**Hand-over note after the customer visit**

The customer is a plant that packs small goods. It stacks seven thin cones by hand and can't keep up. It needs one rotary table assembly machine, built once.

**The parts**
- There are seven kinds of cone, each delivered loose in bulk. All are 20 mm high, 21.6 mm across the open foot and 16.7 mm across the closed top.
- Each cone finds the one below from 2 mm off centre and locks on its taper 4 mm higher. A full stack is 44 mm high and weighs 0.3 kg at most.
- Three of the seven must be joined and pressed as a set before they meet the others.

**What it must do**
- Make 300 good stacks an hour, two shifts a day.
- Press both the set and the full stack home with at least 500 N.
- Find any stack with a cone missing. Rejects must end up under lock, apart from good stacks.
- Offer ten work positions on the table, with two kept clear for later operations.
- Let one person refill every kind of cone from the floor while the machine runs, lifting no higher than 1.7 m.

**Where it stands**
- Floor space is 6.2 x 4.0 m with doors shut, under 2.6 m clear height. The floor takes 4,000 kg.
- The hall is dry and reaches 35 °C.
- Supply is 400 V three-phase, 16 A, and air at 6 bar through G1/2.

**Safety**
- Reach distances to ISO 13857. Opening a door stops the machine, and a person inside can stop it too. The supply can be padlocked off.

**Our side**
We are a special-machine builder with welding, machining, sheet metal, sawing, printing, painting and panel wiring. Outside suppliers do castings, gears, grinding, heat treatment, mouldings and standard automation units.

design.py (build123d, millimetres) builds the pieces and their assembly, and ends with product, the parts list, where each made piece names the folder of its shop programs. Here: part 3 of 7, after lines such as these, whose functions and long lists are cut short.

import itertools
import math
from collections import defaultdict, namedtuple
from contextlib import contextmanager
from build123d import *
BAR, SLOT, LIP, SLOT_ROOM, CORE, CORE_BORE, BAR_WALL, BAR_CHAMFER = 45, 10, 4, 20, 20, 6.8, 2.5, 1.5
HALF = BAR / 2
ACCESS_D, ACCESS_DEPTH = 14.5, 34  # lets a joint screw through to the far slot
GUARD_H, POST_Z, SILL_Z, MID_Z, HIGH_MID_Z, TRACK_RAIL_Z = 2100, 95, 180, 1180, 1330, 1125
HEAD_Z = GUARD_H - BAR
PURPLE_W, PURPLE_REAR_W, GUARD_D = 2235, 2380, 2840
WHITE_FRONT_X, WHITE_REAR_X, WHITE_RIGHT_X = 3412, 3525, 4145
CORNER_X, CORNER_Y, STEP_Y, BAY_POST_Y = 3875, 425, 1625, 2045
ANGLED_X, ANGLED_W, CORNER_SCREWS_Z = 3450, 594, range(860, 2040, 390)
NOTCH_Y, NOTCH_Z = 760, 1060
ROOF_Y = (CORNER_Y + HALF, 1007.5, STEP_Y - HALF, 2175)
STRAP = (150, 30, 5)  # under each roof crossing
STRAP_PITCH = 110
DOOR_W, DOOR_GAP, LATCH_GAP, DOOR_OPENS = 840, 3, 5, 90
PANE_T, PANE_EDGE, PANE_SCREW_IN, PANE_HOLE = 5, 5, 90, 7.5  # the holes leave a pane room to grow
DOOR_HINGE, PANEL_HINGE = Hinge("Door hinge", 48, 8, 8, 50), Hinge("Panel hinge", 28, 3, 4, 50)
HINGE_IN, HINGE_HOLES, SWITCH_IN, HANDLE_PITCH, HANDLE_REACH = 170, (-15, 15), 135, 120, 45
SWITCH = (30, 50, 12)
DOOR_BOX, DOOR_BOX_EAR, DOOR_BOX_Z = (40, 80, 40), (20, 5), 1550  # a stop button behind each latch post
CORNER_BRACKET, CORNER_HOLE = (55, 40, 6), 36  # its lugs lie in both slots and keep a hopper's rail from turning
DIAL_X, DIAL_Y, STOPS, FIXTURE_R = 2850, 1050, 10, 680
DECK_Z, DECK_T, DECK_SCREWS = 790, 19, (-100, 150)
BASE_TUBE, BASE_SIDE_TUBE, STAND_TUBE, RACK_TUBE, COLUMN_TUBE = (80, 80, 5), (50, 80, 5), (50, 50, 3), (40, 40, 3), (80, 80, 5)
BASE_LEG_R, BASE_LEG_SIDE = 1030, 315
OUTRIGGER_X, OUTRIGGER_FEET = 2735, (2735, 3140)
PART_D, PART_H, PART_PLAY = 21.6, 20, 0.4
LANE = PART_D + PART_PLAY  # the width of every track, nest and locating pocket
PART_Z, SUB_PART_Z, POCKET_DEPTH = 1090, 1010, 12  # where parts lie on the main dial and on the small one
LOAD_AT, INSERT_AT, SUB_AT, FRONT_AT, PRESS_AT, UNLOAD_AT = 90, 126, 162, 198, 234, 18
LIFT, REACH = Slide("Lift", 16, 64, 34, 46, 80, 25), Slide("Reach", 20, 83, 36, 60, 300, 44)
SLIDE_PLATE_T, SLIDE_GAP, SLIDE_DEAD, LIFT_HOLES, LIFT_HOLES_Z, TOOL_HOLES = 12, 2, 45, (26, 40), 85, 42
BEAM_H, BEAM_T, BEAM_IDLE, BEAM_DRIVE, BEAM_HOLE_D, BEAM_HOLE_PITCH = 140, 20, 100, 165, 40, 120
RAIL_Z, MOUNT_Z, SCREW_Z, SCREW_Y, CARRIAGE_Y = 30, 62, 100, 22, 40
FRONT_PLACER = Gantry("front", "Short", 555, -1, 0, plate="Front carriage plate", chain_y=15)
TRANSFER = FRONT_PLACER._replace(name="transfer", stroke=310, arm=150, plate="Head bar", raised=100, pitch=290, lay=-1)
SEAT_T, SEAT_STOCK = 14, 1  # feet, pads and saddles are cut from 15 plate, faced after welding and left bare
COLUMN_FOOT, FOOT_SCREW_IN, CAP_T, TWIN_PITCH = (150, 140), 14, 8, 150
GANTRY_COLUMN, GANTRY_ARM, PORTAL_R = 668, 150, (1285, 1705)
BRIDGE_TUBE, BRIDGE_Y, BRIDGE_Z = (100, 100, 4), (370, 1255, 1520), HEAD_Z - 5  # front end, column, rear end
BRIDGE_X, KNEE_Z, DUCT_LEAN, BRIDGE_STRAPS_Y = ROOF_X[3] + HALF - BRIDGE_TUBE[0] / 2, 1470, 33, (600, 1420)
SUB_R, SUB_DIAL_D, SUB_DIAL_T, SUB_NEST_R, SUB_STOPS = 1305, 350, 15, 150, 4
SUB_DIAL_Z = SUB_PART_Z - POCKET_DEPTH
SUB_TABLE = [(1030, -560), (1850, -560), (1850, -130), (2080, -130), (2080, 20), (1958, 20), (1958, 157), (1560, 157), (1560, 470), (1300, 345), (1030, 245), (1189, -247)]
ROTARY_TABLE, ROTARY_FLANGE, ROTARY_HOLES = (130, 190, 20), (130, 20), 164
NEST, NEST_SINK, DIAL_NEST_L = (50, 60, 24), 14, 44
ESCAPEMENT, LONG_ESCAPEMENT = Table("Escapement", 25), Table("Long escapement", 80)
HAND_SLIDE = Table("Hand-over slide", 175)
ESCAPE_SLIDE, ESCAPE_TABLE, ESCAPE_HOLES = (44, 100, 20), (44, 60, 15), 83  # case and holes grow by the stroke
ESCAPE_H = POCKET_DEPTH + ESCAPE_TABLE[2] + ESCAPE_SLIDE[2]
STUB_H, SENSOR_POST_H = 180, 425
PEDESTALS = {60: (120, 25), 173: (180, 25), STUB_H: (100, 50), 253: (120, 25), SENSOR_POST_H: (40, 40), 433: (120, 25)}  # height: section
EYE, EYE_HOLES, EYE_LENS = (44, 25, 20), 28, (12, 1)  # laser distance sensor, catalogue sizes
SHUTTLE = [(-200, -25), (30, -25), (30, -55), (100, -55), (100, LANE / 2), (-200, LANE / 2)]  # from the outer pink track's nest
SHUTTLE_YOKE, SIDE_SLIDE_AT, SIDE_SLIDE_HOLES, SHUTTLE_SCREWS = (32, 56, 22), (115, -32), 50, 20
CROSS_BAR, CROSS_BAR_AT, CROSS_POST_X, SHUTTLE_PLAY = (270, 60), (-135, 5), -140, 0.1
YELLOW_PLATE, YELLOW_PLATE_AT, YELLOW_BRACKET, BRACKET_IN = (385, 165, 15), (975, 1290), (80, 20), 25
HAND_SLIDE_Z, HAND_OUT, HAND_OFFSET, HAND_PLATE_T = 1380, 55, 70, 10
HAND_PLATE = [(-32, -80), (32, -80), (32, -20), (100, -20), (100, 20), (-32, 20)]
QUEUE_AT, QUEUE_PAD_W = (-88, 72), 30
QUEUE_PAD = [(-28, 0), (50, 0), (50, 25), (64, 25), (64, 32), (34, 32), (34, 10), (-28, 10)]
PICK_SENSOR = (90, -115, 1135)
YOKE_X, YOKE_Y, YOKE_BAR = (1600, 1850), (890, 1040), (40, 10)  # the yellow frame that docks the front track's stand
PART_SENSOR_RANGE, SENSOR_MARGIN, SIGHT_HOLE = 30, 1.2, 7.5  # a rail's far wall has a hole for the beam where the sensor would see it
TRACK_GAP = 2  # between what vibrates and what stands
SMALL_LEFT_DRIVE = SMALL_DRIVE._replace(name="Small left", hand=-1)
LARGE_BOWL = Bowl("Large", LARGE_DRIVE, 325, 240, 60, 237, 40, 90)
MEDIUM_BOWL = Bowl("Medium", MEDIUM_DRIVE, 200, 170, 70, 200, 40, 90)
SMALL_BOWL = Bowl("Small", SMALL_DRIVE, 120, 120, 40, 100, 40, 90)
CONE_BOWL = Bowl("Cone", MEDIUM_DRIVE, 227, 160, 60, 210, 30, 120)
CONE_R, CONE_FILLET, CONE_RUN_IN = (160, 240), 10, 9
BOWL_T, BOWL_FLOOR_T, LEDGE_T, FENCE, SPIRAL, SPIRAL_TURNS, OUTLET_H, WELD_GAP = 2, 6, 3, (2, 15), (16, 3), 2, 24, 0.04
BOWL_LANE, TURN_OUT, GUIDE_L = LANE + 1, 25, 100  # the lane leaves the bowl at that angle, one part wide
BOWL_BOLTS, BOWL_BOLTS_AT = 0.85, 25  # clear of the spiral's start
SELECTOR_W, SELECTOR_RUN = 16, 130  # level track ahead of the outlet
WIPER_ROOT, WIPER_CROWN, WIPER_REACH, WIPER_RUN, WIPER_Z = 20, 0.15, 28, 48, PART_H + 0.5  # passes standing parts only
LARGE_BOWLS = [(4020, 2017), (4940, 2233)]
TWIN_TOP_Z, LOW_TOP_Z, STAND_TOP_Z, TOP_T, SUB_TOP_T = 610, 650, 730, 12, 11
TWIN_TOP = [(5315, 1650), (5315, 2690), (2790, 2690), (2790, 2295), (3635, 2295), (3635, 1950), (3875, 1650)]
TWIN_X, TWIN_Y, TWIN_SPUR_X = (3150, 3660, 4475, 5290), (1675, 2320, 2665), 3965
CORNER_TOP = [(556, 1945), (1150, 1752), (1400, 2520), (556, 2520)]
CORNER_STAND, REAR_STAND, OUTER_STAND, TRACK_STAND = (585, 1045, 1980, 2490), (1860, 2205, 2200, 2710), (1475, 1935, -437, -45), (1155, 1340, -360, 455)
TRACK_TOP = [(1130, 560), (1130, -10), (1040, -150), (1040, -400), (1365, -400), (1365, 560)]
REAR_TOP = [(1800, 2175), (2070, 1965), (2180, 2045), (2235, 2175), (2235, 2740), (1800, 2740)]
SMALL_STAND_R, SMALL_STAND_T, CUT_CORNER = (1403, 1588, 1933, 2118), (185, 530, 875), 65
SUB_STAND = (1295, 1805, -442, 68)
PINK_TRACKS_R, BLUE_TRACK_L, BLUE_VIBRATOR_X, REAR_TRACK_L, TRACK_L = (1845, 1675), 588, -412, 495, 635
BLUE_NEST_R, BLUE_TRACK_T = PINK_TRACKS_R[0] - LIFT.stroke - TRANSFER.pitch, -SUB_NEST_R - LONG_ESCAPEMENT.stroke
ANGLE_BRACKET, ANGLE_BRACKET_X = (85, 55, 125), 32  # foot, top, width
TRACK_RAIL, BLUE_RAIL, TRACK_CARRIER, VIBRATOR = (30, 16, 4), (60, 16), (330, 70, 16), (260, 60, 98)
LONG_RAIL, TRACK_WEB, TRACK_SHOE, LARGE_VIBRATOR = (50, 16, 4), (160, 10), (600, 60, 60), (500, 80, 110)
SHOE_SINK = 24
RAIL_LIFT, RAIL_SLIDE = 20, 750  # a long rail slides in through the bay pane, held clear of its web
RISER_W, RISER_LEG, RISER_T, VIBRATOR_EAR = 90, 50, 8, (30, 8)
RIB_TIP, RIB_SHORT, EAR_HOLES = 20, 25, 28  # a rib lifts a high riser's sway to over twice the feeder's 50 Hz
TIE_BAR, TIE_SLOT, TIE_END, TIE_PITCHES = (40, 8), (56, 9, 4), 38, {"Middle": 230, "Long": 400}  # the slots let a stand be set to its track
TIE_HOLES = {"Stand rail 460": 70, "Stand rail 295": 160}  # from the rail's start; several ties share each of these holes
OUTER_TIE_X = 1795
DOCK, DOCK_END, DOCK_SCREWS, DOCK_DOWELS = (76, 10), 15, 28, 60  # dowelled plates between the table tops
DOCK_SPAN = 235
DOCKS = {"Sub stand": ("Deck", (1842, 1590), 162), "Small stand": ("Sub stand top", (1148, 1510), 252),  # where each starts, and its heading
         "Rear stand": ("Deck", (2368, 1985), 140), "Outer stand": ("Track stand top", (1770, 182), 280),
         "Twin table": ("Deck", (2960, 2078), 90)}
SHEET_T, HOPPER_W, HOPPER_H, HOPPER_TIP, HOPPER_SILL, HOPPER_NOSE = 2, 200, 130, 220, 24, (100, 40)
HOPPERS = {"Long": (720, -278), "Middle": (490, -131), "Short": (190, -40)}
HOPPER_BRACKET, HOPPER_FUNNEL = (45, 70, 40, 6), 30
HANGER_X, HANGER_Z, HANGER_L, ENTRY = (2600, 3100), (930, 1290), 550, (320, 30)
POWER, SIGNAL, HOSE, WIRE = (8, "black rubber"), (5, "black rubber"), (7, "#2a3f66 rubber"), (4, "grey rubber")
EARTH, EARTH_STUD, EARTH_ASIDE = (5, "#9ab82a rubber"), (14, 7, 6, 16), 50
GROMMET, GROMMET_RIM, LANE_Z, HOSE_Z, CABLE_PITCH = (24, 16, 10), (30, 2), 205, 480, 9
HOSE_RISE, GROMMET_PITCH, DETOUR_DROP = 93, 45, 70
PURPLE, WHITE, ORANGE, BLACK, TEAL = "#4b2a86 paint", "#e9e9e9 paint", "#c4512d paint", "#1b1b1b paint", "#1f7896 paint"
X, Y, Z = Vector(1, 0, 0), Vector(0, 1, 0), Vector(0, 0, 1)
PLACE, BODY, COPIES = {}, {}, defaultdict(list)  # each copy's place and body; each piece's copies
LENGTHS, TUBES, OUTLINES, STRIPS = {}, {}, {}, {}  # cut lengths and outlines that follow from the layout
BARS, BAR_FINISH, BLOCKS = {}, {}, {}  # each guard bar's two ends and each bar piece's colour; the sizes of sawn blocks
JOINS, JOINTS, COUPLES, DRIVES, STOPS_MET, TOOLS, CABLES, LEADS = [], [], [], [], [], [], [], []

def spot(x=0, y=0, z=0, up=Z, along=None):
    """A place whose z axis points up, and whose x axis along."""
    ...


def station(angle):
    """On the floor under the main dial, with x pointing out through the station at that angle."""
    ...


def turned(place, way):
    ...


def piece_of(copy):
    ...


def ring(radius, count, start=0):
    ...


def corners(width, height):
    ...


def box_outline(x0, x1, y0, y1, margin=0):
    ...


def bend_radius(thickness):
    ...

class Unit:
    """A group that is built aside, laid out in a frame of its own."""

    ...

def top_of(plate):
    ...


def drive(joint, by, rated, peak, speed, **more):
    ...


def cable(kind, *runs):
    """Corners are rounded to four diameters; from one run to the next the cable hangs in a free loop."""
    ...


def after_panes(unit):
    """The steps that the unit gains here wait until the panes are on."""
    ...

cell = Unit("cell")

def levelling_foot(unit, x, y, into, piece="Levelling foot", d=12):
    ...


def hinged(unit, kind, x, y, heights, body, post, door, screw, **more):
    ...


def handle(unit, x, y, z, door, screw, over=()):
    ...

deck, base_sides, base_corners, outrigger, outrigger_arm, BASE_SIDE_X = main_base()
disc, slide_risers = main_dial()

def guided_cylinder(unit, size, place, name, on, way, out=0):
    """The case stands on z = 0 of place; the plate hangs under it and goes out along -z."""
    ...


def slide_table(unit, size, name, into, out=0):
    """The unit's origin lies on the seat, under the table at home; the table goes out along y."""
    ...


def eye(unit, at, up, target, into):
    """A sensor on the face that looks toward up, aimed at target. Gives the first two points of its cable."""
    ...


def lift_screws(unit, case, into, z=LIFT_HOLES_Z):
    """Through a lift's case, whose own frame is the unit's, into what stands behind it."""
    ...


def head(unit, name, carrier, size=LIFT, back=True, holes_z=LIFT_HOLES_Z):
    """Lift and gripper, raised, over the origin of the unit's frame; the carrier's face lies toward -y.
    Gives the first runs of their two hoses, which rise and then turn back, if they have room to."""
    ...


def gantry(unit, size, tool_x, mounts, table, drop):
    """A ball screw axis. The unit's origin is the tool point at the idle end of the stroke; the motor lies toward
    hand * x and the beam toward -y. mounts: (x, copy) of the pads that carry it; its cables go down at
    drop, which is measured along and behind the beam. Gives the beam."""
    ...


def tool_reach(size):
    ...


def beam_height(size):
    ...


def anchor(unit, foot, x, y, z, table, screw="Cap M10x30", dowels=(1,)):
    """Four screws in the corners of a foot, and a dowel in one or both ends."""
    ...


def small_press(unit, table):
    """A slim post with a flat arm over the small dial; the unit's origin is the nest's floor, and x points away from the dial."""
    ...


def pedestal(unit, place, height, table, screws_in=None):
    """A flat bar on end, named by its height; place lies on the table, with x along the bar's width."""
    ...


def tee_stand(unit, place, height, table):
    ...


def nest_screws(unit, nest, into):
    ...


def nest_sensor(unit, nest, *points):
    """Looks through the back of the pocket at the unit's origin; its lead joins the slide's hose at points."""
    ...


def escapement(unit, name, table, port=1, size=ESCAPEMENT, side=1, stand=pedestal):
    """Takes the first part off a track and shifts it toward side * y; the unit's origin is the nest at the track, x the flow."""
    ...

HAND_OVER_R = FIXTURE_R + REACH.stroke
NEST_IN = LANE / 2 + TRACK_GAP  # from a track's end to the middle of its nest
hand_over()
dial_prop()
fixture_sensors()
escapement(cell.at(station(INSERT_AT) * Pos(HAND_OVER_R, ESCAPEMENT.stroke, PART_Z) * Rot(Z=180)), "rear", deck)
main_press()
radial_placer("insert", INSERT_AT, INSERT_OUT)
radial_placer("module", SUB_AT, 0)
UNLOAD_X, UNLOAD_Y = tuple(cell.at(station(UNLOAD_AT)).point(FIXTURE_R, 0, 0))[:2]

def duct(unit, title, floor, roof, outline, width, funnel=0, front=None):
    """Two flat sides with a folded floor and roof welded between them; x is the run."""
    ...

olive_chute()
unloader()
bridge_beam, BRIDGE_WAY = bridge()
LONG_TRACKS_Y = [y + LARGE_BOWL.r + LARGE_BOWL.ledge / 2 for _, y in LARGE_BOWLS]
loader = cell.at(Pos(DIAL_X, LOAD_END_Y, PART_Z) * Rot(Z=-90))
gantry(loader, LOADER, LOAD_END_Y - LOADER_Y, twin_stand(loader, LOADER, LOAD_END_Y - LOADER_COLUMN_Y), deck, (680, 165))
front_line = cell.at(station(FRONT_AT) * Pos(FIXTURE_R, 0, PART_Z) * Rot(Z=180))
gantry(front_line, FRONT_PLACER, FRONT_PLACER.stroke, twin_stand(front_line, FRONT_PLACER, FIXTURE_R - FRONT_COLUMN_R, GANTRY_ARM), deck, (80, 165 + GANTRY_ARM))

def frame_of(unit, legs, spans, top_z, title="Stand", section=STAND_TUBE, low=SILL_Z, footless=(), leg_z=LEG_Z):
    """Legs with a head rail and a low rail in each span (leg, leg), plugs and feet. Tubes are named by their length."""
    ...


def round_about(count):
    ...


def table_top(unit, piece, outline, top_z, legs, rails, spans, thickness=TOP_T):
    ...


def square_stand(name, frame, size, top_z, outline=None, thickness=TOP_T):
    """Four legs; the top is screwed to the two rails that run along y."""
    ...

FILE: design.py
def bowl_feeder(unit, name, bowl, table, hand=1, turn=0):
    """The unit's origin lies on the table under the bowl; the parts leave at hand * y, heading along -x."""
    size = bowl.drive if hand > 0 else SMALL_LEFT_DRIVE
    body, drive_of = f"{name} bowl", f"{size.name} drive"
    under = unit.at(Rot(Z=turn))
    under.lead(POWER, table, (0, -size.r / 2, size.foot_h))
    feet = [Rot(Z=360 * k / size.feet) * Pos((size.r - 5) * (size.feet > 1)) for k in range(size.feet)]
    base, top, *pads = under.put_unit([(f"{drive_of} base", Location(), "frame"), (f"{bowl.drive.name} drive head", Rot(Z=-turn), body), *[(f"{bowl.drive.name} drive foot", foot, "frame") for foot in feet]])
    for foot, pad in zip(feet, pads):
        under.at(foot).screw("Cap M6x20" if size.foot_h > 20 else "Button M6x16", [(x, y, foot_flange(size)) for x, y in (ring(size.foot_r - 13, 1) if size.feet > 1 else ring(size.foot_r - 9, 3))], Z, [pad], table)
    shroud = under.put(f"{bowl.drive.name} shroud", Pos(Z=size.foot_h + 5), travel=size.height)
    for k in range(3):
        under.at(Rot(Z=120 * k + 60)).screw("Button M6x16", [(size.r + BOWL_T, 0, size.foot_h + 18)], X, [shroud], base)
    pot, title = unit.group(f"{name} pot", Pos(Z=size.height)), bowl.name + " bowl"
    if bowl is CONE_BOWL:
        floor = wall = pot.put(title, body=body)
    else:
        floor = pot.put(f"{title} floor", body=body)
        wall = pot.put(f"{title} wall", Pos(Z=BOWL_FLOOR_T), body=body, weld=[floor])
    level, start = bowl.height - bowl.drop, selector_start(bowl)
    pot.put(f"{title} spiral" if hand > 0 else f"{title} left spiral", Rot(Z=hand * start), travel=bowl.height, body=body, weld=list(dict.fromkeys([wall, floor])))
    flat = lambda top, x=0: Pos(x, 0, top - LEDGE_T) if hand > 0 else spot(x, 0, top, -Z, X)
    # The wiper turns lying and stacked parts back; the selector's scallops drop those that stand on their small end
    pot.put(f"{title} selector", flat(level), body=body, weld=[wall])
    radius, half = inner_radius(bowl, level + WIPER_Z), WIPER_ROOT / 2
    blade = [(0, -half), (WIPER_CROWN, 0), (0, half), (-WIPER_REACH, WIPER_RUN), (-WIPER_REACH, WIPER_RUN - half)]
    at = Rot(Z=hand * (start + math.degrees(half / radius))) * flat(level + WIPER_Z + LEDGE_T, math.sqrt(radius ** 2 - half ** 2))
    pot.plate("Bowl wiper", blade, LEDGE_T, at, body=body, weld=[wall])
    ledge = pot.put(f"{title} ledge", flat(level), (X * 2 + Y * hand).normalized(), body=body, weld=[wall])
    for side in ("guide", "fence"):
        pot.put(f"{title} {side}", spot(0, 0, level + FENCE[1] / 2, Z * hand, X), [X * 70, Z * 100], body=body, weld=[ledge])
    unit.fit(pot)
    unit.screw("Button M8x25", [(x, y, size.height + (BOWL_T if bowl is CONE_BOWL else BOWL_FLOOR_T)) for x, y in ring(round(BOWL_BOLTS * size.r), 4, BOWL_BOLTS_AT)], Z, [floor], top)
    unit.joint(body, "hinge", "frame", (0, 0, size.height), Z, [-0.15, 0.15])
    drive(body, [base, top], size.r / 10, size.r / 5, 50)


def outlet_angle(bowl):
    """Half of the outlet, seen from the bowl's axis."""
    return round(math.degrees(bowl.outlet / 2 / bowl.r))


def selector_start(bowl):
    """The angle from the outlet's middle at which the spiral ends and the level selector begins."""
    return -outlet_angle(bowl) - round(math.degrees(SELECTOR_RUN / bowl.r))


def inner_radius(bowl, z):
    return CONE_R[0] + (CONE_R[1] - CONE_R[0]) * (z - BOWL_T) / (bowl.height - BOWL_T) if bowl is CONE_BOWL else bowl.r - BOWL_T


def guide_strip(unit, start, heading, on, way=Z, **more):
    unit.upright("Guide strip", box_outline(0, GUIDE_L, 0, FENCE[1]), start, heading, way, body=BODY[on], weld=[on], **more)


def foot_flange(size):
    return 10 if size.foot_h > 20 else 6


def vibrator(unit, piece, size, riser, x, top, drop, table, bracket=None):
    """A linear vibrator on two Z risers; its top face lies at top, and the table drop under the track.
    bracket: (angle bracket, its table), where that stands in for the upstream riser."""
    high, span = drop + top - size[2], size[0] / 2 + VIBRATOR_EAR[0] / 2
    line = [(-RISER_LEG, RISER_T / 2), (0, RISER_T / 2), (0, high - RISER_T / 2), (RISER_LEG, high - RISER_T / 2)]
    risers = [bracket[0]] if bracket else []
    unit.lead(SIGNAL, bracket[1] if bracket else table, (x + (-30 if bracket else 30), 0, top - size[2]))
    for s in (1,) if bracket else (-1, 1):
        on = unit.at(Pos(x + s * (span - RISER_LEG + 18), 0, -drop) * Rot(Z=90 - 90 * s))
        stand = on.group(f"{riser.lower()} {len(COPIES[riser]) + 1}")
        risers.append(stand.strip(riser, line, RISER_W, RISER_T, spot(0, RISER_W / 2, 0, -Y, X)))
        if riser != "Short riser":
            web, clip = -RISER_T / 2, bend_radius(RISER_T)
            rib = [(-RISER_LEG, RISER_T), (web - clip, RISER_T), (web, RISER_T + clip), (web, high - RIB_SHORT), (web - RIB_TIP, high - RIB_SHORT), (-RISER_LEG, high / 2)]
            stand.plate(f"{riser} rib", rib, RISER_T, spot(0, RISER_T / 2, 0, -Y, X), -X, weld=risers[-1:])
        on.fit(stand, Z, 150)
        on.screw("Cap M8x16", [(18 - RISER_LEG, y, RISER_T) for y in (-25, 25)], Z, [risers[-1]], table)
    copy = unit.put(piece, Pos(x, 0, top - size[2]))
    for s, seat in zip((-1, 1), risers):
        unit.screw("Cap M8x16", [(x + s * span, y, top - size[2] + VIBRATOR_EAR[1]) for y in (-EAR_HOLES / 2, EAR_HOLES / 2)], Z, [copy], seat, way_in=[Z * 25, Y * 700] if bracket and s > 0 else None)
    return copy


def track_sensor(unit, rail, x, width, drop, table):
    """Looks through a rail's side, and stops the bowl while the queue reaches back to it"""
    x, y, z = x - 30, width / 2, POCKET_DEPTH / 2
    unit.put("Part sensor", spot(x, y, z, Y), Y, 40)
    unit.bore(rail, "tap", (x, y, z), -Y, 5, (width - LANE) / 2)
    if (width + LANE) / 2 - TRACK_RAIL[2] < SENSOR_MARGIN * PART_SENSOR_RANGE:
        unit.bore(rail, "clear", (x, -y, z), Y, SIGHT_HOLE, (width - LANE) / 2)
    unit.lead(SIGNAL, table, (x, y + 18, z), (x, y + 45, z), (x, y + 45, 45 - drop), (x, 0, 45 - drop))


def track(unit, rail_piece, length, x, riser, drop, table):
    """A short track that ends at the unit's origin, with its vibrator at x."""
    floor, top = TRACK_RAIL[2], -TRACK_RAIL[2] - TRACK_CARRIER[2]
    shaker = vibrator(unit, "Linear vibrator", VIBRATOR, riser, x, top, drop, table)
    carrier = unit.put("Track carrier", Pos(x, 0, top))
    unit.screw("Cap M6x20", [(x + s * 80, s * 22, -floor - 7) for s in (-1, 1)], Z, [carrier], shaker, sunk=7)
    LENGTHS[rail_piece] = length - TRACK_GAP
    rail = unit.put(rail_piece, Pos(TRACK_GAP - length, 0, -floor))
    unit.screw("Countersunk M4x16", [(x + s * (TRACK_CARRIER[0] / 2 - 15), 0, 0) for s in (-1, 1)], Z, [rail], carrier)
    track_sensor(unit, rail, x, TRACK_RAIL[0], drop, table)

def long_track(unit, name, length, table):
    x, shoe_z = -length / 2, -LONG_RAIL[2] - TRACK_WEB[0] - TRACK_SHOE[2]
    shaker = vibrator(unit, "Large linear vibrator", LARGE_VIBRATOR, "Low riser", x, shoe_z, PART_Z - TWIN_TOP_Z, table)
    group = unit.group(f"{name} track")
    LENGTHS["Long rail"] = length - TRACK_GAP
    web = group.put("Track web", spot(x, TRACK_WEB[1] / 2, -LONG_RAIL[2], -Y, X))
    shoe = group.put("Track shoe", Pos(x, 0, shoe_z), -Z)
    group.screw("Cap M5x45", [(x + s * (TRACK_SHOE[0] / 2 - 25), 0, shoe_z + SHOE_SINK) for s in (-1, 1)], -Z, [shoe], web, SHOE_SINK)
    unit.fit(group)
    unit.screw("Cap M6x60", [(x + s * 150, s * 18, shoe_z + TRACK_SHOE[2] - SHOE_SINK / 2) for s in (-1, 1)], Z, [shoe], shaker, SHOE_SINK / 2)
    with after_panes(unit):
        rail = unit.put("Long rail", Pos(TRACK_GAP - length, 0, -LONG_RAIL[2]), [Z * RAIL_LIFT, X * -RAIL_SLIDE, Z * 150])
        unit.screw("Countersunk M4x16", [(x + s * 350, 0, 0) for s in (-1, 1)], Z, [rail], web)
        track_sensor(unit, rail, x, LONG_RAIL[0], PART_Z - TWIN_TOP_Z, table)


def feeder_place(bowl, length, drop, hand=1):
    """Where a bowl stands for a track of that length, seen from the track's end."""
    return Pos(-length - bowl.tail, hand * (bowl.r + bowl.ledge / 2), -drop) * Rot(Z=180)


def pink_shuttle(unit, table):
    """A side slide pushes a magenta bar along the red cross bar: it takes the first part off both pink tracks and shuts them.
    The unit's origin is the outer track's nest."""
    (x, y), (long, wide, high), level, body = SIDE_SLIDE_AT, SHUTTLE_YOKE, DECK_Z - SUB_PART_Z, "pink escapement"
    under, axis_z = -ESCAPE_H, level + STUB_H + LIFT.depth / 2
    post = pedestal(unit, Pos(CROSS_POST_X, CROSS_BAR_AT[1], level), under - level, table)
    thick, pitch = ESCAPE_H - POCKET_DEPTH, ESCAPE_HOLES + LONG_ESCAPEMENT.stroke
    bar = unit.plate("Cross bar", corners(*CROSS_BAR), thick - SHUTTLE_PLAY, Pos(*CROSS_BAR_AT, under))
    unit.screw("Cap M5x20", [(CROSS_POST_X + s * pitch / 2, CROSS_BAR_AT[1], under + 10) for s in (-1, 1)], Z, [bar], post, sunk=thick - 10)
    case_at = spot(x + SLIDE_PLATE_T + SLIDE_GAP, y, axis_z, X, Y)
    seat = pedestal(unit, Pos(case_at.position.X + SIDE_SLIDE_HOLES, y, level), STUB_H, table)
    group = unit.group("side slide")
    case, rods = guided_cylinder(group, LIFT, case_at, body, "frame", Z)
    yoke = group.plate("Shuttle yoke", corners(long, wide), high, Pos(x - long / 2, y, axis_z - high / 2), -X, body=body)
    group.screw("Cap M4x20", [(x - 10, y + s * TOOL_HOLES / 2, axis_z) for s in (-1, 1)], -X, [yoke], rods, sunk=long - 10)
    unit.fit(group, Z, 100)
    lift_screws(unit.at(case_at), case, seat, SIDE_SLIDE_HOLES)
    shuttle = unit.plate("Shuttle", SHUTTLE, NEST[2], Pos(Z=-POCKET_DEPTH), body=body)
    unit.screw("Cap M4x20", [(x - long + 9, y + s * SHUTTLE_SCREWS / 2, POCKET_DEPTH - NEST_SINK) for s in (-1, 1)], Z, [shuttle], yoke, NEST_SINK)
    port = (x + 50, y - LIFT.width / 2, axis_z)
    for r in PINK_TRACKS_R:
        along = r - PINK_TRACKS_R[0]
        nest_sensor(unit.at(Pos(along) * Rot(Z=-90)), shuttle, (25 - port[1], -LIFT.stroke - 30, axis_z), *[(-port[1] + out, port[0] - 20 - along, axis_z) for out in (25, 0)])
    unit.lead(HOSE, table, port, (port[0], port[1] - 35, axis_z))


def yellow_plate(unit, beam, table):
    """A yellow plate under the transfer beam's end; its orange slide carries a head from the small dial to the hand-over lift."""
    (long, high, t), (r, z), (wide, thick) = YELLOW_PLATE, YELLOW_PLATE_AT, YELLOW_BRACKET
    table_t = -LIFT.depth / 2 - HAND_PLATE_T
    face, back, under = table_t - ESCAPE_SLIDE[2] - ESCAPE_TABLE[2], -tool_reach(TRANSFER) - BEAM_T, SUB_PART_Z + beam_height(TRANSFER) - thick
    bracket, holes = unit.plate("Yellow plate bracket", box_outline(0, wide, 0, face - t - back), thick, Pos(r + BRACKET_IN, back, under), -Z, travel=50), (r + BRACKET_IN + 15, r + BRACKET_IN + wide - 15)
    unit.screw("Cap M6x30", [(x, back + BEAM_T / 2, under) for x in holes], -Z, [bracket], beam)
    plate = unit.on_edge("Yellow plate", box_outline(0, long, 0, high), t, (r, face - t / 2, z), Y)
    unit.screw("Countersunk M6x25", [(x, face, under + thick / 2) for x in holes], Y, [plate], bracket)
    seat, at = unit.at(spot(SUB_R - SUB_NEST_R + HAND_OFFSET, face, HAND_SLIDE_Z, Y, -Z)), SUB_R - SUB_NEST_R - HAND_OUT
    carrier = slide_table(seat, HAND_SLIDE, "passer slide", plate, HAND_OUT)
    holder = unit.on_edge("Passer plate", HAND_PLATE, HAND_PLATE_T, (at, table_t + HAND_PLATE_T / 2, HAND_SLIDE_Z), Y, body="passer slide")
    unit.screw("Cap M4x20", [(at + HAND_OFFSET + s * TOOL_HOLES / 2, -LIFT.depth / 2, HAND_SLIDE_Z) for s in (-1, 1)], Y, [holder], carrier)
    over, port = under + thick + BEAM_H + 45, (r + 50, face + ESCAPE_SLIDE[2] / 2)
    for k, runs in enumerate([*head(unit.at(Pos(at, 0, SUB_PART_Z)), "passer", holder), []]):
        x, behind = r + 10 + CABLE_PITCH * k, back - 90
        start = [(x, face - 60, over)] if runs else [(*port, HAND_SLIDE_Z + ESCAPE_SLIDE[0] / 2), (*port, over)]
        unit.lead(HOSE, table, *start, (x, behind, over), (PORTAL_R[0] - 100, behind - 35 * k, over), loops=runs)


def sub_assembly():
    """On one trip the transfer gantry's first head takes the outer pink part, sets it on the inner one and brings both to the small dial;
    at the middle stop its second head sets the blue track's part in the dial."""
    unit, top, rails = square_stand("sub", station(SUB_AT), SUB_STAND, DECK_Z, SUB_TABLE, SUB_TOP_T)
    drop, centre = SUB_PART_Z - DECK_Z, unit.at(Pos(SUB_R, 0, DECK_Z))
    case, flange = centre.put_unit([("Rotary table case", Location(), "frame"), ("Rotary table flange", Location(), "small dial")])
    centre.screw("Cap M8x30", [(x, y, ROTARY_TABLE[2]) for x, y in corners(ROTARY_HOLES, ROTARY_TABLE[0] - 30)], Z, [case], top)
    centre.lead(HOSE, top, (ROTARY_TABLE[0] / 2, 0, 70), (ROTARY_TABLE[1] / 2 + 25, 0, 70))
    level = SUB_DIAL_Z - DECK_Z
    pin = (30, 0, level - SUB_DIAL_T)
    centre.dowels(8, 30, [pin], flange, 16)
    dial = centre.put("Small dial", Pos(Z=level - SUB_DIAL_T), body="small dial")
    centre.bore(dial, "ream", (30, 0, level), -Z, 8, SUB_DIAL_T)
    centre.screw("Countersunk M6x25", [(x, y, level) for x, y in ring(50, 4, 45)], Z, [dial], flange)
    for k in range(SUB_STOPS):
        seat = centre.at(Rot(Z=360 * k / SUB_STOPS) * Pos(SUB_NEST_R, 0, drop) * Rot(Z=180))
        nest_screws(seat, seat.put("Dial nest", Pos(Z=-POCKET_DEPTH), body="small dial"), dial)
    centre.joint("small dial", "hinge", "frame", (0, 0, level), Z)
    drive("small dial", [case, flange], 14, 18, 150)
    small_press(centre.at(Rot(Z=90) * Pos(SUB_NEST_R, 0, drop)), top)
    pink_shuttle(unit.at(Pos(PINK_TRACKS_R[0], 0, SUB_PART_Z)), top)
    escapement(unit.at(Pos(BLUE_NEST_R, BLUE_TRACK_T, SUB_PART_Z) * Rot(Z=180)), "blue", top, size=LONG_ESCAPEMENT, side=-1)

    portal, size = unit.group("portal"), COLUMN_TUBE[0]
    level, end = SUB_PART_Z + beam_height(TRANSFER) + MOUNT_Z, PINK_TRACKS_R[0] - LIFT.stroke
    face, height = -tool_reach(TRANSFER) - BEAM_T, DECK_Z + SEAT_T + GANTRY_COLUMN
    t = face - SEAT_T - GANTRY_ARM - size / 2
    tie = portal.tube("Portal tie", COLUMN_TUBE, (PORTAL_R[0] + size / 2, t, level), (PORTAL_R[1] - size / 2, t, level), vent=True)
    mounts, feet = [], []
    for r, out in zip(PORTAL_R, (-X, X)):
        post = portal.tube("Gantry column", COLUMN_TUBE, (r, t, DECK_Z + SEAT_T), (r, t, height), out, vent=True, weld=[tie])
        portal.plate("Column cap", corners(size, size), CAP_T, Pos(r, t, height), weld=[post])
        arm = portal.tube("Gantry arm", COLUMN_TUBE, (r, t + size / 2, level), (r, face - SEAT_T, level), Y, vent=True, weld=[post])
        mounts.append((r - end, portal.plate("Column pad", corners(size, size), SEAT_T, spot(r, face, level, -Y, X), Y, weld=[arm])))
        feet.append(portal.plate("Column foot", corners(*COLUMN_FOOT), SEAT_T, Pos(r, t, DECK_Z), -Z, weld=[post]))
    unit.fit(portal, Z, 100)
    for r, foot in zip(PORTAL_R, feet):
        anchor(unit, foot, r, t, DECK_Z, top)
    yellow_plate(unit, gantry(unit.at(Pos(end, 0, SUB_PART_Z)), TRANSFER, 0, mounts, top, (190, 130)), top)
    cell.fit(unit, unit.way(X), 1200)
    return rails


def small_feeders():
    unit = cell.group("small feeders", station(SUB_AT))
    (r0, r1, r2, r3), (t0, t1, t2) = SMALL_STAND_R, SMALL_STAND_T
    legs = [(r2, t2), (r3, t2), (r3, t1), (r2, t1), (r2, t0), (r1, t0), (r1, t1), (r1, t2), (r0, t1), (r0, t1 + r1 - r0)]
    rails = frame_of(unit, legs, round_about(8) + [(6, 8), (8, 9)], DECK_Z - TOP_T)
    e = STAND_TUBE[0] / 2
    outline = [(r1, t2 + e), (r0 - e, t2 + e - CUT_CORNER), (r0 - e, t1 - e), (r1 - e, t1 - e), (r1 - e, t0 - e), (r2 + e, t0 - e), (r2 + e, t1 - e), (r3 + e, t1 - e), (r3 + e, t2 + e)]
    top, drop = table_top(unit, "Small stand top", outline, DECK_Z, legs, rails, [(7, 0), (1, 2), (3, 4), (5, 6)]), SUB_PART_Z - DECK_Z
    for name, r, hand in zip(("outer", "inner"), PINK_TRACKS_R, (1, -1)):
        line = unit.at(Pos(r, NEST_IN, SUB_PART_Z) * Rot(Z=-90))
        bowl_feeder(line.at(feeder_place(SMALL_BOWL, TRACK_L, drop, hand)), name, SMALL_BOWL, top, hand, 180)
        track(line, "Track rail", TRACK_L, -365, "Short riser", drop, top)
    cell.fit(unit, unit.way(Y), 900)
    return rails


def corner_feeder():
    """The blue track runs from this stand, where an orange angle bracket carries it, to the sub-assembly table."""
    unit, top, rails = square_stand("corner", Location(), CORNER_STAND, LOW_TOP_Z, CORNER_TOP)
    end, drop = station(SUB_AT) * Pos(BLUE_NEST_R + NEST_IN, BLUE_TRACK_T, SUB_PART_Z) * Rot(Z=180), SUB_PART_Z - LOW_TOP_Z
    x, under, (foot, shelf, wide), t = BLUE_VIBRATOR_X, -TRACK_RAIL[2] - TRACK_CARRIER[2], ANGLE_BRACKET, RISER_T
    on, high = unit.at(end * Pos(x - (VIBRATOR[0] + VIBRATOR_EAR[0]) / 2 - ANGLE_BRACKET_X, 0, -drop)), drop + under - VIBRATOR[2]
    bracket = on.strip("Angle bracket", [(-foot, t / 2), (0, t / 2), (0, high - t / 2), (shelf, high - t / 2)], wide, t, spot(0, wide / 2, 0, -Y, X))
    on.screw("Cap M8x16", [(30 - foot, s * 40, t) for s in (-1, 1)], Z, [bracket], top)
    bowl_feeder(unit.at(end * feeder_place(MEDIUM_BOWL, BLUE_TRACK_L, drop)), "corner", MEDIUM_BOWL, top, turn=80)
    cell.fit(unit, -X, 900)
    blue, sub_top = cell.at(end), COPIES["Sub stand top"][0]
    shaker = vibrator(blue, "Linear vibrator", VIBRATOR, "Short riser", x, under, SUB_PART_Z - DECK_Z, sub_top, (bracket, top))
    carrier = blue.put("Track carrier", Pos(x, 0, under))
    rail = blue.put("Blue rail", Pos(TRACK_GAP - BLUE_TRACK_L, 0, -TRACK_RAIL[2]))
    blue.screw("Cap M6x40", [(x + s * 80, s * 22, BLUE_RAIL[1] - TRACK_RAIL[2]) for s in (-1, 1)], Z, [rail, carrier], shaker)
    track_sensor(blue, rail, x - GROMMET_PITCH, BLUE_RAIL[0], drop, top)
    return rails


def rear_feeder():
    unit, top, rails = square_stand("rear", Location(), REAR_STAND, STAND_TOP_Z, REAR_TOP)
    line, drop = unit.at(station(INSERT_AT) * Pos(HAND_OVER_R + NEST_IN, ESCAPEMENT.stroke, PART_Z) * Rot(Z=180)), PART_Z - STAND_TOP_Z
    bowl_feeder(line.at(feeder_place(MEDIUM_BOWL, REAR_TRACK_L, drop)), "rear", MEDIUM_BOWL, top, turn=40)
    track(line, "Short track rail", REAR_TRACK_L, -330, "Tall riser", drop, top)
    cell.fit(unit, Y, 900)
    return rails


def queue_stop(unit, table):
    """An orange slide on a red stand; its blue pad reaches over the rail and holds the queue while the escapement moves."""
    (x, y), level = QUEUE_AT, STAND_TOP_Z - PART_Z + ESCAPE_H
    on = unit.at(Pos(x, y + ESCAPEMENT.stroke, -ESCAPE_H) * Rot(Z=180))
    stand = tee_stand(on, Pos(0, ESCAPEMENT.stroke / 2, level) * Rot(Z=90), -level, table)
    carrier, seat = slide_table(on, ESCAPEMENT, "queue stop", stand), on.at(Pos(Z=ESCAPE_H - POCKET_DEPTH) * Rot(Z=90))
    pad = seat.on_edge("Queue pad", QUEUE_PAD, QUEUE_PAD_W, body="queue stop")
    seat.screw("Cap M4x20", [(s * TOOL_HOLES / 2, 0, QUEUE_PAD[-1][1]) for s in (-1, 1)], Z, [pad], carrier)
    on.lead(HOSE, table, *[(-ESCAPE_SLIDE[0] / 2 - out, 20, ESCAPE_SLIDE[2] / 2) for out in (0, 30)])


def yellow_frame(table):
    """Dowelled to the deck and to a black post on the front track's stand: it keeps the pick nest under the front placer."""
    (x0, x1), (y0, y1), (bar, t) = YOKE_X, YOKE_Y, YOKE_BAR
    long, half = x1 - x0, (y1 - y0) / 2
    on = cell.at(Pos(x0, y0 + half, DECK_Z))
    post = pedestal(on, Pos(bar / 2, 0, STAND_TOP_Z - DECK_Z) * Rot(Z=90), DECK_Z - STAND_TOP_Z, table, [Z * -150, Y * 100, X * -1500])
    side = [(0, -half), (long, -half), (long, bar - half), (bar, bar - half)]
    frame = on.plate("Yellow frame", side + [(x, -y) for x, y in side[::-1]], t, Location(), travel=25)
    for x, y, into in ((bar / 2, DOCK_SCREWS / 2, post), (long - 14, half - bar / 2, deck)):
        on.screw("Cap M6x20", [(x, s * y, t) for s in (-1, 1)], Z, [frame], into)
    on.pin([(bar / 2, s * DOCK_DOWELS / 2, t) for s in (-1, 1)], [frame], post, proud=9)
    on.pin([(long - 36, s * (half - bar / 2), t) for s in (-1, 1)], [frame], deck, proud=3)


def front_feeder():
    line, drop = station(FRONT_AT) * Pos(FIXTURE_R + FRONT_PLACER.stroke - ESCAPEMENT.stroke, 0, PART_Z) * Rot(Z=-90), PART_Z - STAND_TOP_Z
    unit, top, track_rails = square_stand("track", station(FRONT_AT), TRACK_STAND, STAND_TOP_Z, TRACK_TOP)
    end = unit.at(station(FRONT_AT).inverse() * line)
    escapement(end, "front", top, stand=tee_stand)
    track(end.at(Pos(-NEST_IN)), "Track rail", TRACK_L, -365, "Tall riser", drop, top)
    queue_stop(end, top)
    x, y, z = PICK_SENSOR  # on a post: it sees that the part at the pick point stands upright
    aim = end.at(spot(x, y, 0, Z, Vector(-x, ESCAPEMENT.stroke - y)))
    post = pedestal(aim, Pos(0, -(EYE[2] + PEDESTALS[SENSOR_POST_H][1]) / 2, -drop) * Rot(Z=180), SENSOR_POST_H, top)
    tail = eye(aim, (0, -EYE[2] / 2, z - PART_Z), Y, (math.hypot(x, ESCAPEMENT.stroke - y), 0, PART_H), post)
    aim.lead(SIGNAL, top, *tail, (tail[1][0], -70, tail[1][2]))
    cell.fit(unit, -Y, 900)
    yellow_frame(top)
    unit, top, rails = square_stand("outer", Location(), OUTER_STAND, STAND_TOP_Z)
    bowl_feeder(unit.at(line * Pos(-NEST_IN) * feeder_place(CONE_BOWL, TRACK_L, drop)), "front", CONE_BOWL, top, turn=-43)
    with after_panes(cell):
        cell.fit(unit, turned(line, -X), 900)
    return track_rails, rails


def twin_feeder():
    unit = cell.group("twin feeders")
    (x0, x1, x2, x3), (y0, y1, y2) = TWIN_X, TWIN_Y
    legs = [(x3, y0), (x3, y1), (x3, y2), (x2, y2), (x2, y1), (x2, y0), (x1, y2), (x1, y1), (x0, y2), (x0, y1), (TWIN_SPUR_X, y0)]
    rails = frame_of(unit, legs, round_about(6) + [(1, 4), (3, 6), (6, 7), (7, 4), (6, 8), (8, 9), (9, 7), (5, 10)], TWIN_TOP_Z - TOP_T)
    top, drop = table_top(unit, "Twin table top", TWIN_TOP, TWIN_TOP_Z, legs, rails, [(2, 3), (5, 0), (6, 8), (9, 7)]), PART_Z - TWIN_TOP_Z
    length = LARGE_BOWLS[1][0] - LARGE_BOWLS[0][0]
    start = LARGE_BOWLS[0][0] - LARGE_BOWL.tail - length
    for count, (name, (x, y), track_y) in enumerate(zip(("near", "far"), LARGE_BOWLS, LONG_TRACKS_Y), 1):
        line = unit.at(Pos(start, track_y, PART_Z) * Rot(Z=180))
        escapement(line.at(Pos(NEST_IN)), name, top, -1)
        for k in range(count):
            long_track(line.at(Pos(-k * length)), f"{name} {k + 1}", length, top)
        bowl_feeder(unit.at(Pos(x, y, TWIN_TOP_Z)), name, LARGE_BOWL, top, turn=-40)
    cell.fit(unit, X, 2600)
    return rails


sub_rails, small_rails, corner_rails, rear_rails = sub_assembly(), small_feeders(), corner_feeder(), rear_feeder()
(track_rails, outer_rails), twin_rails = front_feeder(), twin_feeder()


TRUNKS = {"Deck": []}  # the way from under each table into the base


def earth_stud(unit, place, host):
    """Gives the point at which its wires end."""
    unit.preset("Earth stud", place, host, weld=[host])
    return unit.at(place).point(0, 0, EARTH_STUD[3])


def tie(stand, inner_rail, a, outer_rail, b, toward="Deck", lead_in=0, way_in=None, screws_in=None):
    """A flat bar on two low rails that keeps a stand at its distance and carries its cables; an earth wire runs beside it."""
    a, b = Vector(a.X, a.Y, SILL_Z), Vector(b.X, b.Y, SILL_Z)
    span = (b - a).length
    on = cell.at(spot(*a, Z, b - a))
    size, pitch = min(TIE_PITCHES.items(), key=lambda entry: abs(entry[1] - span))
    bar = on.plate(f"{size} tie", corners(pitch + 2 * TIE_END, TIE_BAR[0]), TIE_BAR[1], Pos(span / 2), way_in or Z, travel=50)
    studs = []
    for x, side, rail in ((0, -1, inner_rail), (span, 1, outer_rail)):
        on.window(bar, Pos((span + side * pitch) / 2, 0), *TIE_SLOT)
        on.screw("Cap M8x30", [(x, 0, TIE_BAR[1])], Z, [], rail, way_in=screws_in or [Z * 50])
        run = turned(PLACE[rail], Z)
        aside = run * math.copysign(EARTH_ASIDE, run.dot(on.way(Y)))
        studs.append(earth_stud(cell, Pos(on.point(x, 0, 0) + aside), rail))
    cable(EARTH, ("frame", [studs[0], *[stud + Z * 20 for stud in studs], studs[1]]))
    if stand == "Sub stand":  # and from the base to the cabinet
        LEADS.append((EARTH, deck, [("frame", [studs[0], studs[0] + Z * 40, studs[0] + Z * 40 + X * 100])]))
    TRUNKS[f"{stand} top"] = [(on, span + lead_in), (on, span + 60), (on, -60), *TRUNKS[toward]][not lead_in:]


def tie_hole(rail):
    """A rail, and the hole for a tie that all rails of its length have."""
    return rail, (PLACE[rail] * Pos(Z=TIE_HOLES[piece_of(rail)])).position


def tie_bars():
    sub, front, lengthwise = cell.at(station(SUB_AT)), cell.at(station(FRONT_AT)), [Z * 50, X * 1000]
    tie("Sub stand", base_sides[2][0], sub.point(BASE_SIDE_X / math.cos(math.radians(180 - SUB_AT)), 0, 0), *tie_hole(sub_rails[3, 0][1]))
    tie("Small stand", sub_rails[2, 3][1], sub.point(1600, SUB_STAND[3], 0), *tie_hole(small_rails[4, 5][1]), "Sub stand top",
        way_in=[Z * 50, X * 100, X.rotate(Axis.Z, 52) * 1000])
    TRUNKS["Small stand top"].insert(0, (sub.at(Pos(sum(PINK_TRACKS_R) / 2, 0, SILL_Z) * Rot(Z=90)), 700))
    tie("Corner stand", *tie_hole(sub_rails[1, 2][1]), *tie_hole(corner_rails[1, 2][1]), "Sub stand top",
        way_in=lengthwise, screws_in=lengthwise)
    tie("Rear stand", base_corners[2][0], cell.at(station(135)).point(BASE_LEG_R, -100, 0), *tie_hole(rear_rails[0, 1][1]))
    tie("Track stand", base_corners[3][0], cell.at(station(225)).point(BASE_LEG_R, -100, 0), track_rails[3, 0][1], front.point(TRACK_STAND[0], 350, 0))
    with after_panes(cell):
        tie("Outer stand", track_rails[2, 3][1], front.point(1255, TRACK_STAND[3], 0), outer_rails[2, 3][1], Vector(OUTER_TIE_X, OUTER_STAND[3]), "Track stand top",
            way_in=[Z * 25, X * 1000], screws_in=[Z * 35, X * 100, Y * -40, Z * -150, X * 1000])
    tie("Twin table", outrigger_arm, Vector(OUTRIGGER_X, 2440), twin_rails[8, 9][1], Vector(TWIN_X[0], 2440), lead_in=800)


def dock(stand, table, start, heading):
    """A dowelled plate from a table to the top of a stand, on a pedestal if that lies lower: it keeps track and nest in line."""
    upper, lower = f"{table}-1", f"{stand} top-1"
    high, low = top_of(upper), top_of(lower)
    span, (width, t), step = DOCK_SPAN, DOCK, round(high - low)
    on = cell.at(Pos(*start, high) * Rot(Z=heading))
    if step:
        lower = pedestal(on, Pos(span, 0, -step) * Rot(Z=90), step, lower, [Z * -150, X * 50, Y * -900] if stand == "Rear stand" else None)
    way_in = {"Outer stand": [Z * 20, Y * -60, X * -80, Y * -440], "Sub stand": [Z * 25, X * -300, Z * 300, Y * -350, Z * 700]}.get(stand, Z)
    plate = on.plate("Dock plate", box_outline(-DOCK_END, span + DOCK_END, -width / 2, width / 2), t, Location(), way_in, travel=25)

    def fasten(x, into):
        on.screw("Cap M6x20", [(x, s * DOCK_SCREWS / 2, t) for s in (-1, 1)], Z, [plate], into)
        on.pin([(x, s * DOCK_DOWELS / 2, t) for s in (-1, 1)], [plate], into, proud=9)

    fasten(0, upper)
    if stand == "Outer stand":
        with after_panes(cell):
            fasten(span, lower)
    else:
        fasten(span, lower)


tie_bars()
for stand, ends in DOCKS.items():
    dock(stand, *ends)

# ---------------------------------------------------------------- guards
def lies_on(point, copy):
    start, end = BARS[copy]
    run = (end - start).normalized()
    along = (point - start).dot(run)
    return HALF - 0.1 < along < (end - start).length - HALF + 0.1 and (point - start - run * along).length < 0.1


class Frame(Unit):
    """A frame of guard profile. In a wall, x runs along it as seen from outside and y points inward."""

    def __init__(self, name, frame, finish, body="frame", side=Y):
        super().__init__(name, frame)
        self.finish, self.body, self.side, self.bars, self.reliefs = finish, body, side, [], []

    def bar(self, piece, start, end, way, finish=None, turn=0):
        """Bars of one length share a drilling, and are turned about their axis to suit."""
        start, end = Vector(start), Vector(end)
        run = (end - start).normalized()
        LENGTHS[piece], BAR_FINISH[piece] = round((end - start).length, 1), finish or self.finish
        copy = self.put(piece, spot(*start, run, X if abs(run.Z) > 0.9 else Z) * Rot(Z=turn), way, 100, self.body)
        BARS[copy] = (self.point(*start), self.point(*end))
        self.connect([copy])
        return copy

    def post(self, piece, x, bottom, top=GUARD_H, **more):
        copy = self.bar(piece, (x + HALF, HALF, bottom), (x + HALF, HALF, top), -Y, **more)
        if bottom == POST_Z:
            levelling_foot(self, x + HALF, HALF, copy)
        return copy

    def rail(self, piece, start, end, z, turn=0):
        return self.bar(piece, (start, HALF, z + HALF), (end, HALF, z + HALF), -Y, turn=turn)

    def connect(self, new):
        """Screws every end that butts on another bar, or straps it where a third bar covers the screw's way in."""
        world = self.at(self.frame.inverse())
        for butt, host in [pair for a in new for b in self.bars for pair in ((a, b), (b, a))]:
            for end, other in (BARS[butt], BARS[butt][::-1]):
                out = (end - other).normalized()
                if not lies_on(end + out * HALF, host):
                    continue
                beyond = [bar for bar in self.bars if bar != host and any((tip - end - out * BAR).length < 0.1 for tip in BARS[bar])]
                if beyond:
                    centre, side = end + out * HALF, self.way(self.side)
                    over_bridge = abs(centre.X - BRIDGE_X) < BAR and BRIDGE_Y[0] < centre.Y < BRIDGE_Y[-1]
                    if over_bridge or any(lies_on(centre + side * BAR * 1.5, bar) for bar in self.bars):
                        side = -side
                    on = world.at(spot(*(centre + side * HALF), side, out))
                    strap = on.plate("Joining strap", corners(*STRAP[:2]), STRAP[2], Location(), travel=150 if side.Z < 0 else 50)
                    for x, bar in ((-STRAP_PITCH / 2, butt), (STRAP_PITCH / 2, beyond[0])):
                        on.screw("Button M6x16", [(x, 0, STRAP[2])], Z, [strap], bar)
                else:
                    world.bore(host, "plain", end + out * BAR, -out, ACCESS_D, ACCESS_DEPTH)
                    world.screw("Button M8x25", [end + out * LIP], out, [], butt, way_in=[out * (BAR + 25)])
        self.bars += new

    def bar_at(self, x, z):
        return next(bar for bar in BARS if BODY[bar] == self.body and lies_on(self.point(x, HALF, z), bar))

    def pane(self, unit, piece, outline, screws, way=-Y):
        """On the outer face, notched for hinges, switches and hoppers."""
        on = unit.at(unit.frame.inverse() * self.frame)
        xs, zs = zip(*outline)
        own = [(x - min(xs), z - min(zs)) for x, z in outline]
        copy = on.plate(piece, own, PANE_T, spot(min(xs), 0, min(zs), -Y, X), way, travel=40, body=self.body)
        for x, z, width, height in self.reliefs:
            if min(xs) - width / 2 < x < max(xs) + width / 2 and min(zs) < z < max(zs):
                on.window(copy, spot(x, 0, z, -Y, X), width, height)
        self.pane_screws(on, copy, screws)
        return copy

    def pane_screws(self, on, pane, screws):
        for x, z in screws:
            on.screw("Button M6x16", [(x, -PANE_T, z)], -Y, [pane], self.bar_at(x, z), washer=True, hole=PANE_HOLE)

    def glaze(self, unit, piece, left, right, bottom, top, inset=PANE_SCREW_IN):
        """A plain pane over the posts at left and right."""
        count = 2 + (top - bottom > 1500)
        heights = [round(bottom + inset + k * (top - bottom - 2 * inset) / (count - 1)) - 200 * (0 < k < count - 1) for k in range(count)]
        return self.pane(unit, piece, box_outline(left, right, bottom, top, -PANE_EDGE), [(x, z) for x in (left + HALF, right - HALF) for z in heights])


def wall(name, x, y, angle, finish):
    return Frame(name, Pos(x, y) * Rot(Z=angle), finish)


guard = Frame("cell", Location(), PURPLE, side=-Z)
guard.steps = cell.steps


def erect(frame, way=-Y, travel=400, on_deck=()):
    cell.fit(frame, frame.way(way), travel)
    guard.connect(frame.bars)
    for post in on_deck:
        cell.screw("Cap M8x30", [BARS[post][0] - Z * DECK_T], -Z, [deck], post)


def couple(unit, x, heights, way, near, far):
    """Screws two posts that stand side by side to each other; the heads lie in the near post's slot."""
    for z in heights:
        unit.bore(near, "plain", (x, HALF, z), -way, SLOT + 2, LIP + 1)
    unit.screw("Cap M6x40", [Vector(x, HALF, z) - way * (HALF - CORE / 2) for z in heights], way, [near], far, way_in=[way * 60, Y * -200])

def door(frame, name, size, left, right, bottom):
    """Hinged on the right as seen from outside; two coded magnet switches hold it shut and watch it."""
    body, title, on = f"{name} door", name.capitalize(), cell.at(frame.frame)
    leaf, tall = Frame(body, frame.frame, ORANGE, body), bottom < DECK_Z
    x0, x1, z0, z1 = left + LATCH_GAP, right - DOOR_GAP, bottom + DOOR_GAP, HEAD_Z - DOOR_GAP
    kind, grip_z = "Tall" if tall else "Short", (z0 + z1) / 2 - BAR * tall
    hinges, switches = [z0 + HINGE_IN, *([grip_z] if tall else []), z1 - HINGE_IN], (z0 + SWITCH_IN + 20, z1 - SWITCH_IN - 20)
    leaf.reliefs = [(right - DOOR_GAP / 2, z, DOOR_HINGE.pitch + 40, DOOR_HINGE.height + 10) for z in hinges] + [(left + LATCH_GAP / 2, z, 2 * BAR, SWITCH[1] + 10) for z in switches]
    frame.reliefs += leaf.reliefs
    hinge_stile = leaf.post(f"{kind} door stile", x1 - BAR, z0, z1)
    for z in (z0, *([MID_Z] if tall else []), z1 - BAR):
        leaf.rail(f"{size} door rail", x0 + BAR, x1 - BAR, z)
    latch_stile = leaf.post(f"{kind} door stile", x0, z0, z1, turn=180)
    pane = leaf.glaze(leaf, f"{size} door pane", x0, x1, z0, z1)
    handle(leaf, x0 + HALF, -PANE_T, grip_z, latch_stile, "Cap M6x20", [pane])
    sensors = []
    for z in switches:
        sensors.append(on.put("Door switch", spot(left - HALF, 0, z, -Y, X), -Y, 50))
        on.screw("Button M6x16", [(left - HALF, -5, z)], -Y, [sensors[-1]], frame.bar_at(left - HALF, z), sunk=SWITCH[2] - 5)
        magnet = leaf.put("Door magnet", spot(x0 + HALF, 0, z, -Y, X), -Y, 50, body)
        leaf.screw("Button M6x16", [(x0 + HALF, -5, z)], -Y, [magnet], latch_stile, sunk=SWITCH[2])
    cell.fit(leaf, frame.way(-Y))
    hinged(on, DOOR_HINGE, right - DOOR_GAP / 2, 0, hinges, body, frame.bar_at(right + HALF, hinges[0]), hinge_stile, "Cap M6x20", holds_by=[magnet, sensors[-1]])
    STOPS_MET.append({"joint": body, "at": 0, "between": [magnet, sensors[-1]]})
    x, inside, (low, high) = left - HALF, BAR + SIGNAL[0], (z + 16 for z in switches)
    for z in (low, high):
        on.bore(frame.bar_at(x, z), "clear", (x, 0, z), Y, 8, BAR)
        on.put("Cable bush", spot(x, BAR, z, Y), Y, BAR + 2, press=[frame.bar_at(x, z)])
    box = on.put("Inside stop button", spot(x, BAR, DOOR_BOX_Z, Y, X), Y, 80)
    on.screw("Button M6x16", [(x, BAR + DOOR_BOX_EAR[1], DOOR_BOX_Z + s * (DOOR_BOX[1] + DOOR_BOX_EAR[0]) / 2) for s in (-1, 1)], Y, [box], frame.bar_at(x, DOOR_BOX_Z))
    y, under, over = inside + 15, DOOR_BOX_Z - DOOR_BOX[1] / 2, DOOR_BOX_Z + DOOR_BOX[1] / 2
    cable(SIGNAL, on.run((x, 0, low), (x, y, low), (left + 10, y, low), (left + 10, y, under - 90), (x, y, under - 40), (x, y, under)))
    cable(SIGNAL, on.run((x, 0, high), (x, y, high), (x, y, over)))
    return [on.point(x, y + 10, z) for z in (over, HEAD_Z - 15)]


def corner_bracket(frame, x, z, side):
    """Under a rail, against the post whose face lies at x; the rail runs toward side."""
    on, t = cell.at(frame.frame * spot(x, HALF, z, -Z, X * side)), CORNER_BRACKET[2]
    bracket = on.put("Corner bracket", Location(), (X + Z).normalized(), 60)
    on.screw("Button M6x16", [(CORNER_HOLE, 0, t)], Z, [bracket], frame.bar_at(x + side * CORNER_HOLE, z + HALF), way_in=[Z * 100, Y * 80])
    on.screw("Button M6x16", [(t, 0, CORNER_HOLE)], X, [bracket], frame.bar_at(x - side * HALF, z - CORNER_HOLE), way_in=[X * 100, Y * 80])


def hopper(frame, size, x, rail_z, braced=()):
    """A refilling chute that passes through a wall over its mid rail, whose ends at braced get a corner bracket."""
    for end in braced:
        corner_bracket(frame, end, rail_z, 1 if end < x else -1)
    (run, fall), top, (nose, lip) = HOPPERS[size], HOPPER_SILL + HOPPER_H, HOPPER_NOSE
    on = cell.at(frame.frame * Pos(x, 0, rail_z + BAR) * Rot(Z=90))
    group = on.group(f"{frame.name} hopper")
    floor = [(-HOPPER_TIP, top - 2), (0, HOPPER_SILL), (run, fall)]
    roof = [(-20, top - 2), (run - 20, fall + HOPPER_H), (run + nose, fall - lip)]
    outline = [(-HOPPER_TIP - 3, top), (-HOPPER_TIP - 3, top - 4), (0, HOPPER_SILL - 3), (run, fall - 3), (run + nose, fall - lip - 3), (run + nose + 3, fall - lip), (run - 18, fall + HOPPER_H + 3), (-15, top)]
    sides = duct(group, f"{size} hopper", floor, roof, outline, HOPPER_W, HOPPER_FUNNEL)
    foot, high, wide, t = HOPPER_BRACKET
    line = [(foot, t / 2), (t / 2, t / 2), (t / 2, high)]
    brackets = [group.strip("Hopper bracket", line, wide, t, spot(HALF - s * wide / 2, s * HOPPER_W / 2, 0, X * s, Y * s), Y * s, weld=[side]) for s, side in zip((1, -1), sides)]
    on.fit(group, Z, 80 - fall)
    for s, bracket in zip((1, -1), brackets):
        on.screw("Button M6x16", [(HALF, s * (HOPPER_W / 2 + foot - 18), t)], Z, [bracket], frame.bar_at(x, rail_z + HALF))
    frame.reliefs.append((x, rail_z + BAR + HOPPER_SILL + HOPPER_H / 2, HOPPER_W + 10, HOPPER_H + 24))


def white_walls():
    front, width = wall("white front", PURPLE_W, 0, 0, WHITE), WHITE_FRONT_X - PURPLE_W
    sill_top, cabinet_top = DECK_Z + BAR, DECK_Z + BAR + HANGER_L
    first = front.post("White post", 0, DECK_Z, turn=180)
    front.rail("White front rail", BAR, width - BAR, DECK_Z)
    hangers = [front.post("White bar 550", x - HALF - PURPLE_W, sill_top, cabinet_top) for x in HANGER_X]
    front.rail("White front rail", BAR, width - BAR, cabinet_top, turn=180)
    front.rail("White front rail", BAR, width - BAR, HEAD_Z)
    last = front.post("White post", width - BAR, DECK_Z)
    erect(front, on_deck=[first, last])

    angled = wall("angled wall", ANGLED_X, 0, 45, WHITE)
    latch = angled.post("Black post", BAR, DECK_Z, finish=BLACK)
    for z in (DECK_Z, HEAD_Z):
        angled.rail("Angled rail", 2 * BAR, ANGLED_W - BAR, z)
    hinge_post = angled.post("White post", ANGLED_W - BAR, DECK_Z)
    black = angled.post("Black post", 0, DECK_Z, finish=BLACK)
    couple(angled, 0, CORNER_SCREWS_Z, -X, black, latch)
    erect(angled, on_deck=[black, hinge_post])

    bay, depth = wall("bay wall", WHITE_REAR_X, STEP_Y - BAR, 90, WHITE), GUARD_D - STEP_Y
    post_x = BAY_POST_Y - STEP_Y + BAR
    step_post = bay.post("White post", 0, DECK_Z, turn=180)
    bay.rail("Bay sill", BAR, post_x, DECK_Z)
    bay_post = bay.post("Inner white post", post_x, DECK_Z, HEAD_Z)
    bay.rail("Bay head", BAR, depth, HEAD_Z)
    bay.rail("Bay mid rail", post_x + BAR, depth, TRACK_RAIL_Z)
    erect(bay, Z, on_deck=[step_post, bay_post])

    step, width = wall("step wall", WHITE_RIGHT_X, STEP_Y, 180, WHITE), WHITE_RIGHT_X - WHITE_REAR_X
    step.rail("Step rail", BAR, width, DECK_Z)
    step.post("Step mullion", WHITE_RIGHT_X - CORNER_X - BAR, sill_top, HEAD_Z)
    step.rail("Step rail", BAR, width, HEAD_Z, turn=270)
    erect(step, Z)

    short, width = wall("short wall", CORNER_X, CORNER_Y, 0, WHITE), WHITE_RIGHT_X - CORNER_X
    short_post = short.post("White post", 0, DECK_Z, turn=270)
    short.rail("Short wall rail", BAR, width - BAR, DECK_Z)
    short.rail("Short wall rail", BAR, width - BAR, HEAD_Z)
    erect(short, Z, on_deck=[short_post])

    right, width = wall("right wall", WHITE_RIGHT_X, CORNER_Y, 90, WHITE), STEP_Y - CORNER_Y
    middle, notch = ROOF_Y[1] - HALF - CORNER_Y, NOTCH_Y - CORNER_Y
    corner = right.post("White post", 0, DECK_Z, turn=270)
    right.rail("Right head", BAR, width - BAR, HEAD_Z)
    right.rail("Notch sill", BAR, notch, DECK_Z)
    right.post("Notch post", notch, DECK_Z, NOTCH_Z + BAR)
    right.rail("Short wall rail", notch + BAR, middle, NOTCH_Z)
    right.post("Inner white post", middle, DECK_Z, HEAD_Z, turn=180)
    right.rail("White bar 550", middle + BAR, width - BAR, DECK_Z)
    right.post("White post", width - BAR, DECK_Z)
    erect(right)

    rear, width = wall("white rear", WHITE_REAR_X, GUARD_D, 180, WHITE), WHITE_REAR_X - PURPLE_REAR_W
    rear.post("White rear post", 0, SILL_Z)
    sill = rear.rail("White rear rail", BAR, width - BAR, SILL_Z)
    rear.rail("White rear rail", BAR, width - BAR, HEAD_Z)
    rear_post = rear.post("White rear post", width - BAR, SILL_Z, turn=90)
    erect(rear)
    for x in (OUTRIGGER_FEET[0] + BAR, OUTRIGGER_FEET[1] - BAR):
        cell.bore(sill, "plain", (x, GUARD_D - HALF, SILL_Z + BAR), -Z, ACCESS_D, ACCESS_DEPTH)
        cell.screw("Button M8x25", [(x, GUARD_D - HALF, SILL_Z + LIP)], Z, [], outrigger, way_in=[Z * (BAR + 25)])
    return dict(front=front, angled=angled, bay=bay, step=step, short=short, right=right, rear=rear), dict(first=first, last=last, black=black, hinge=hinge_post, short=short_post, corner=corner, rear=rear_post, hangers=hangers)
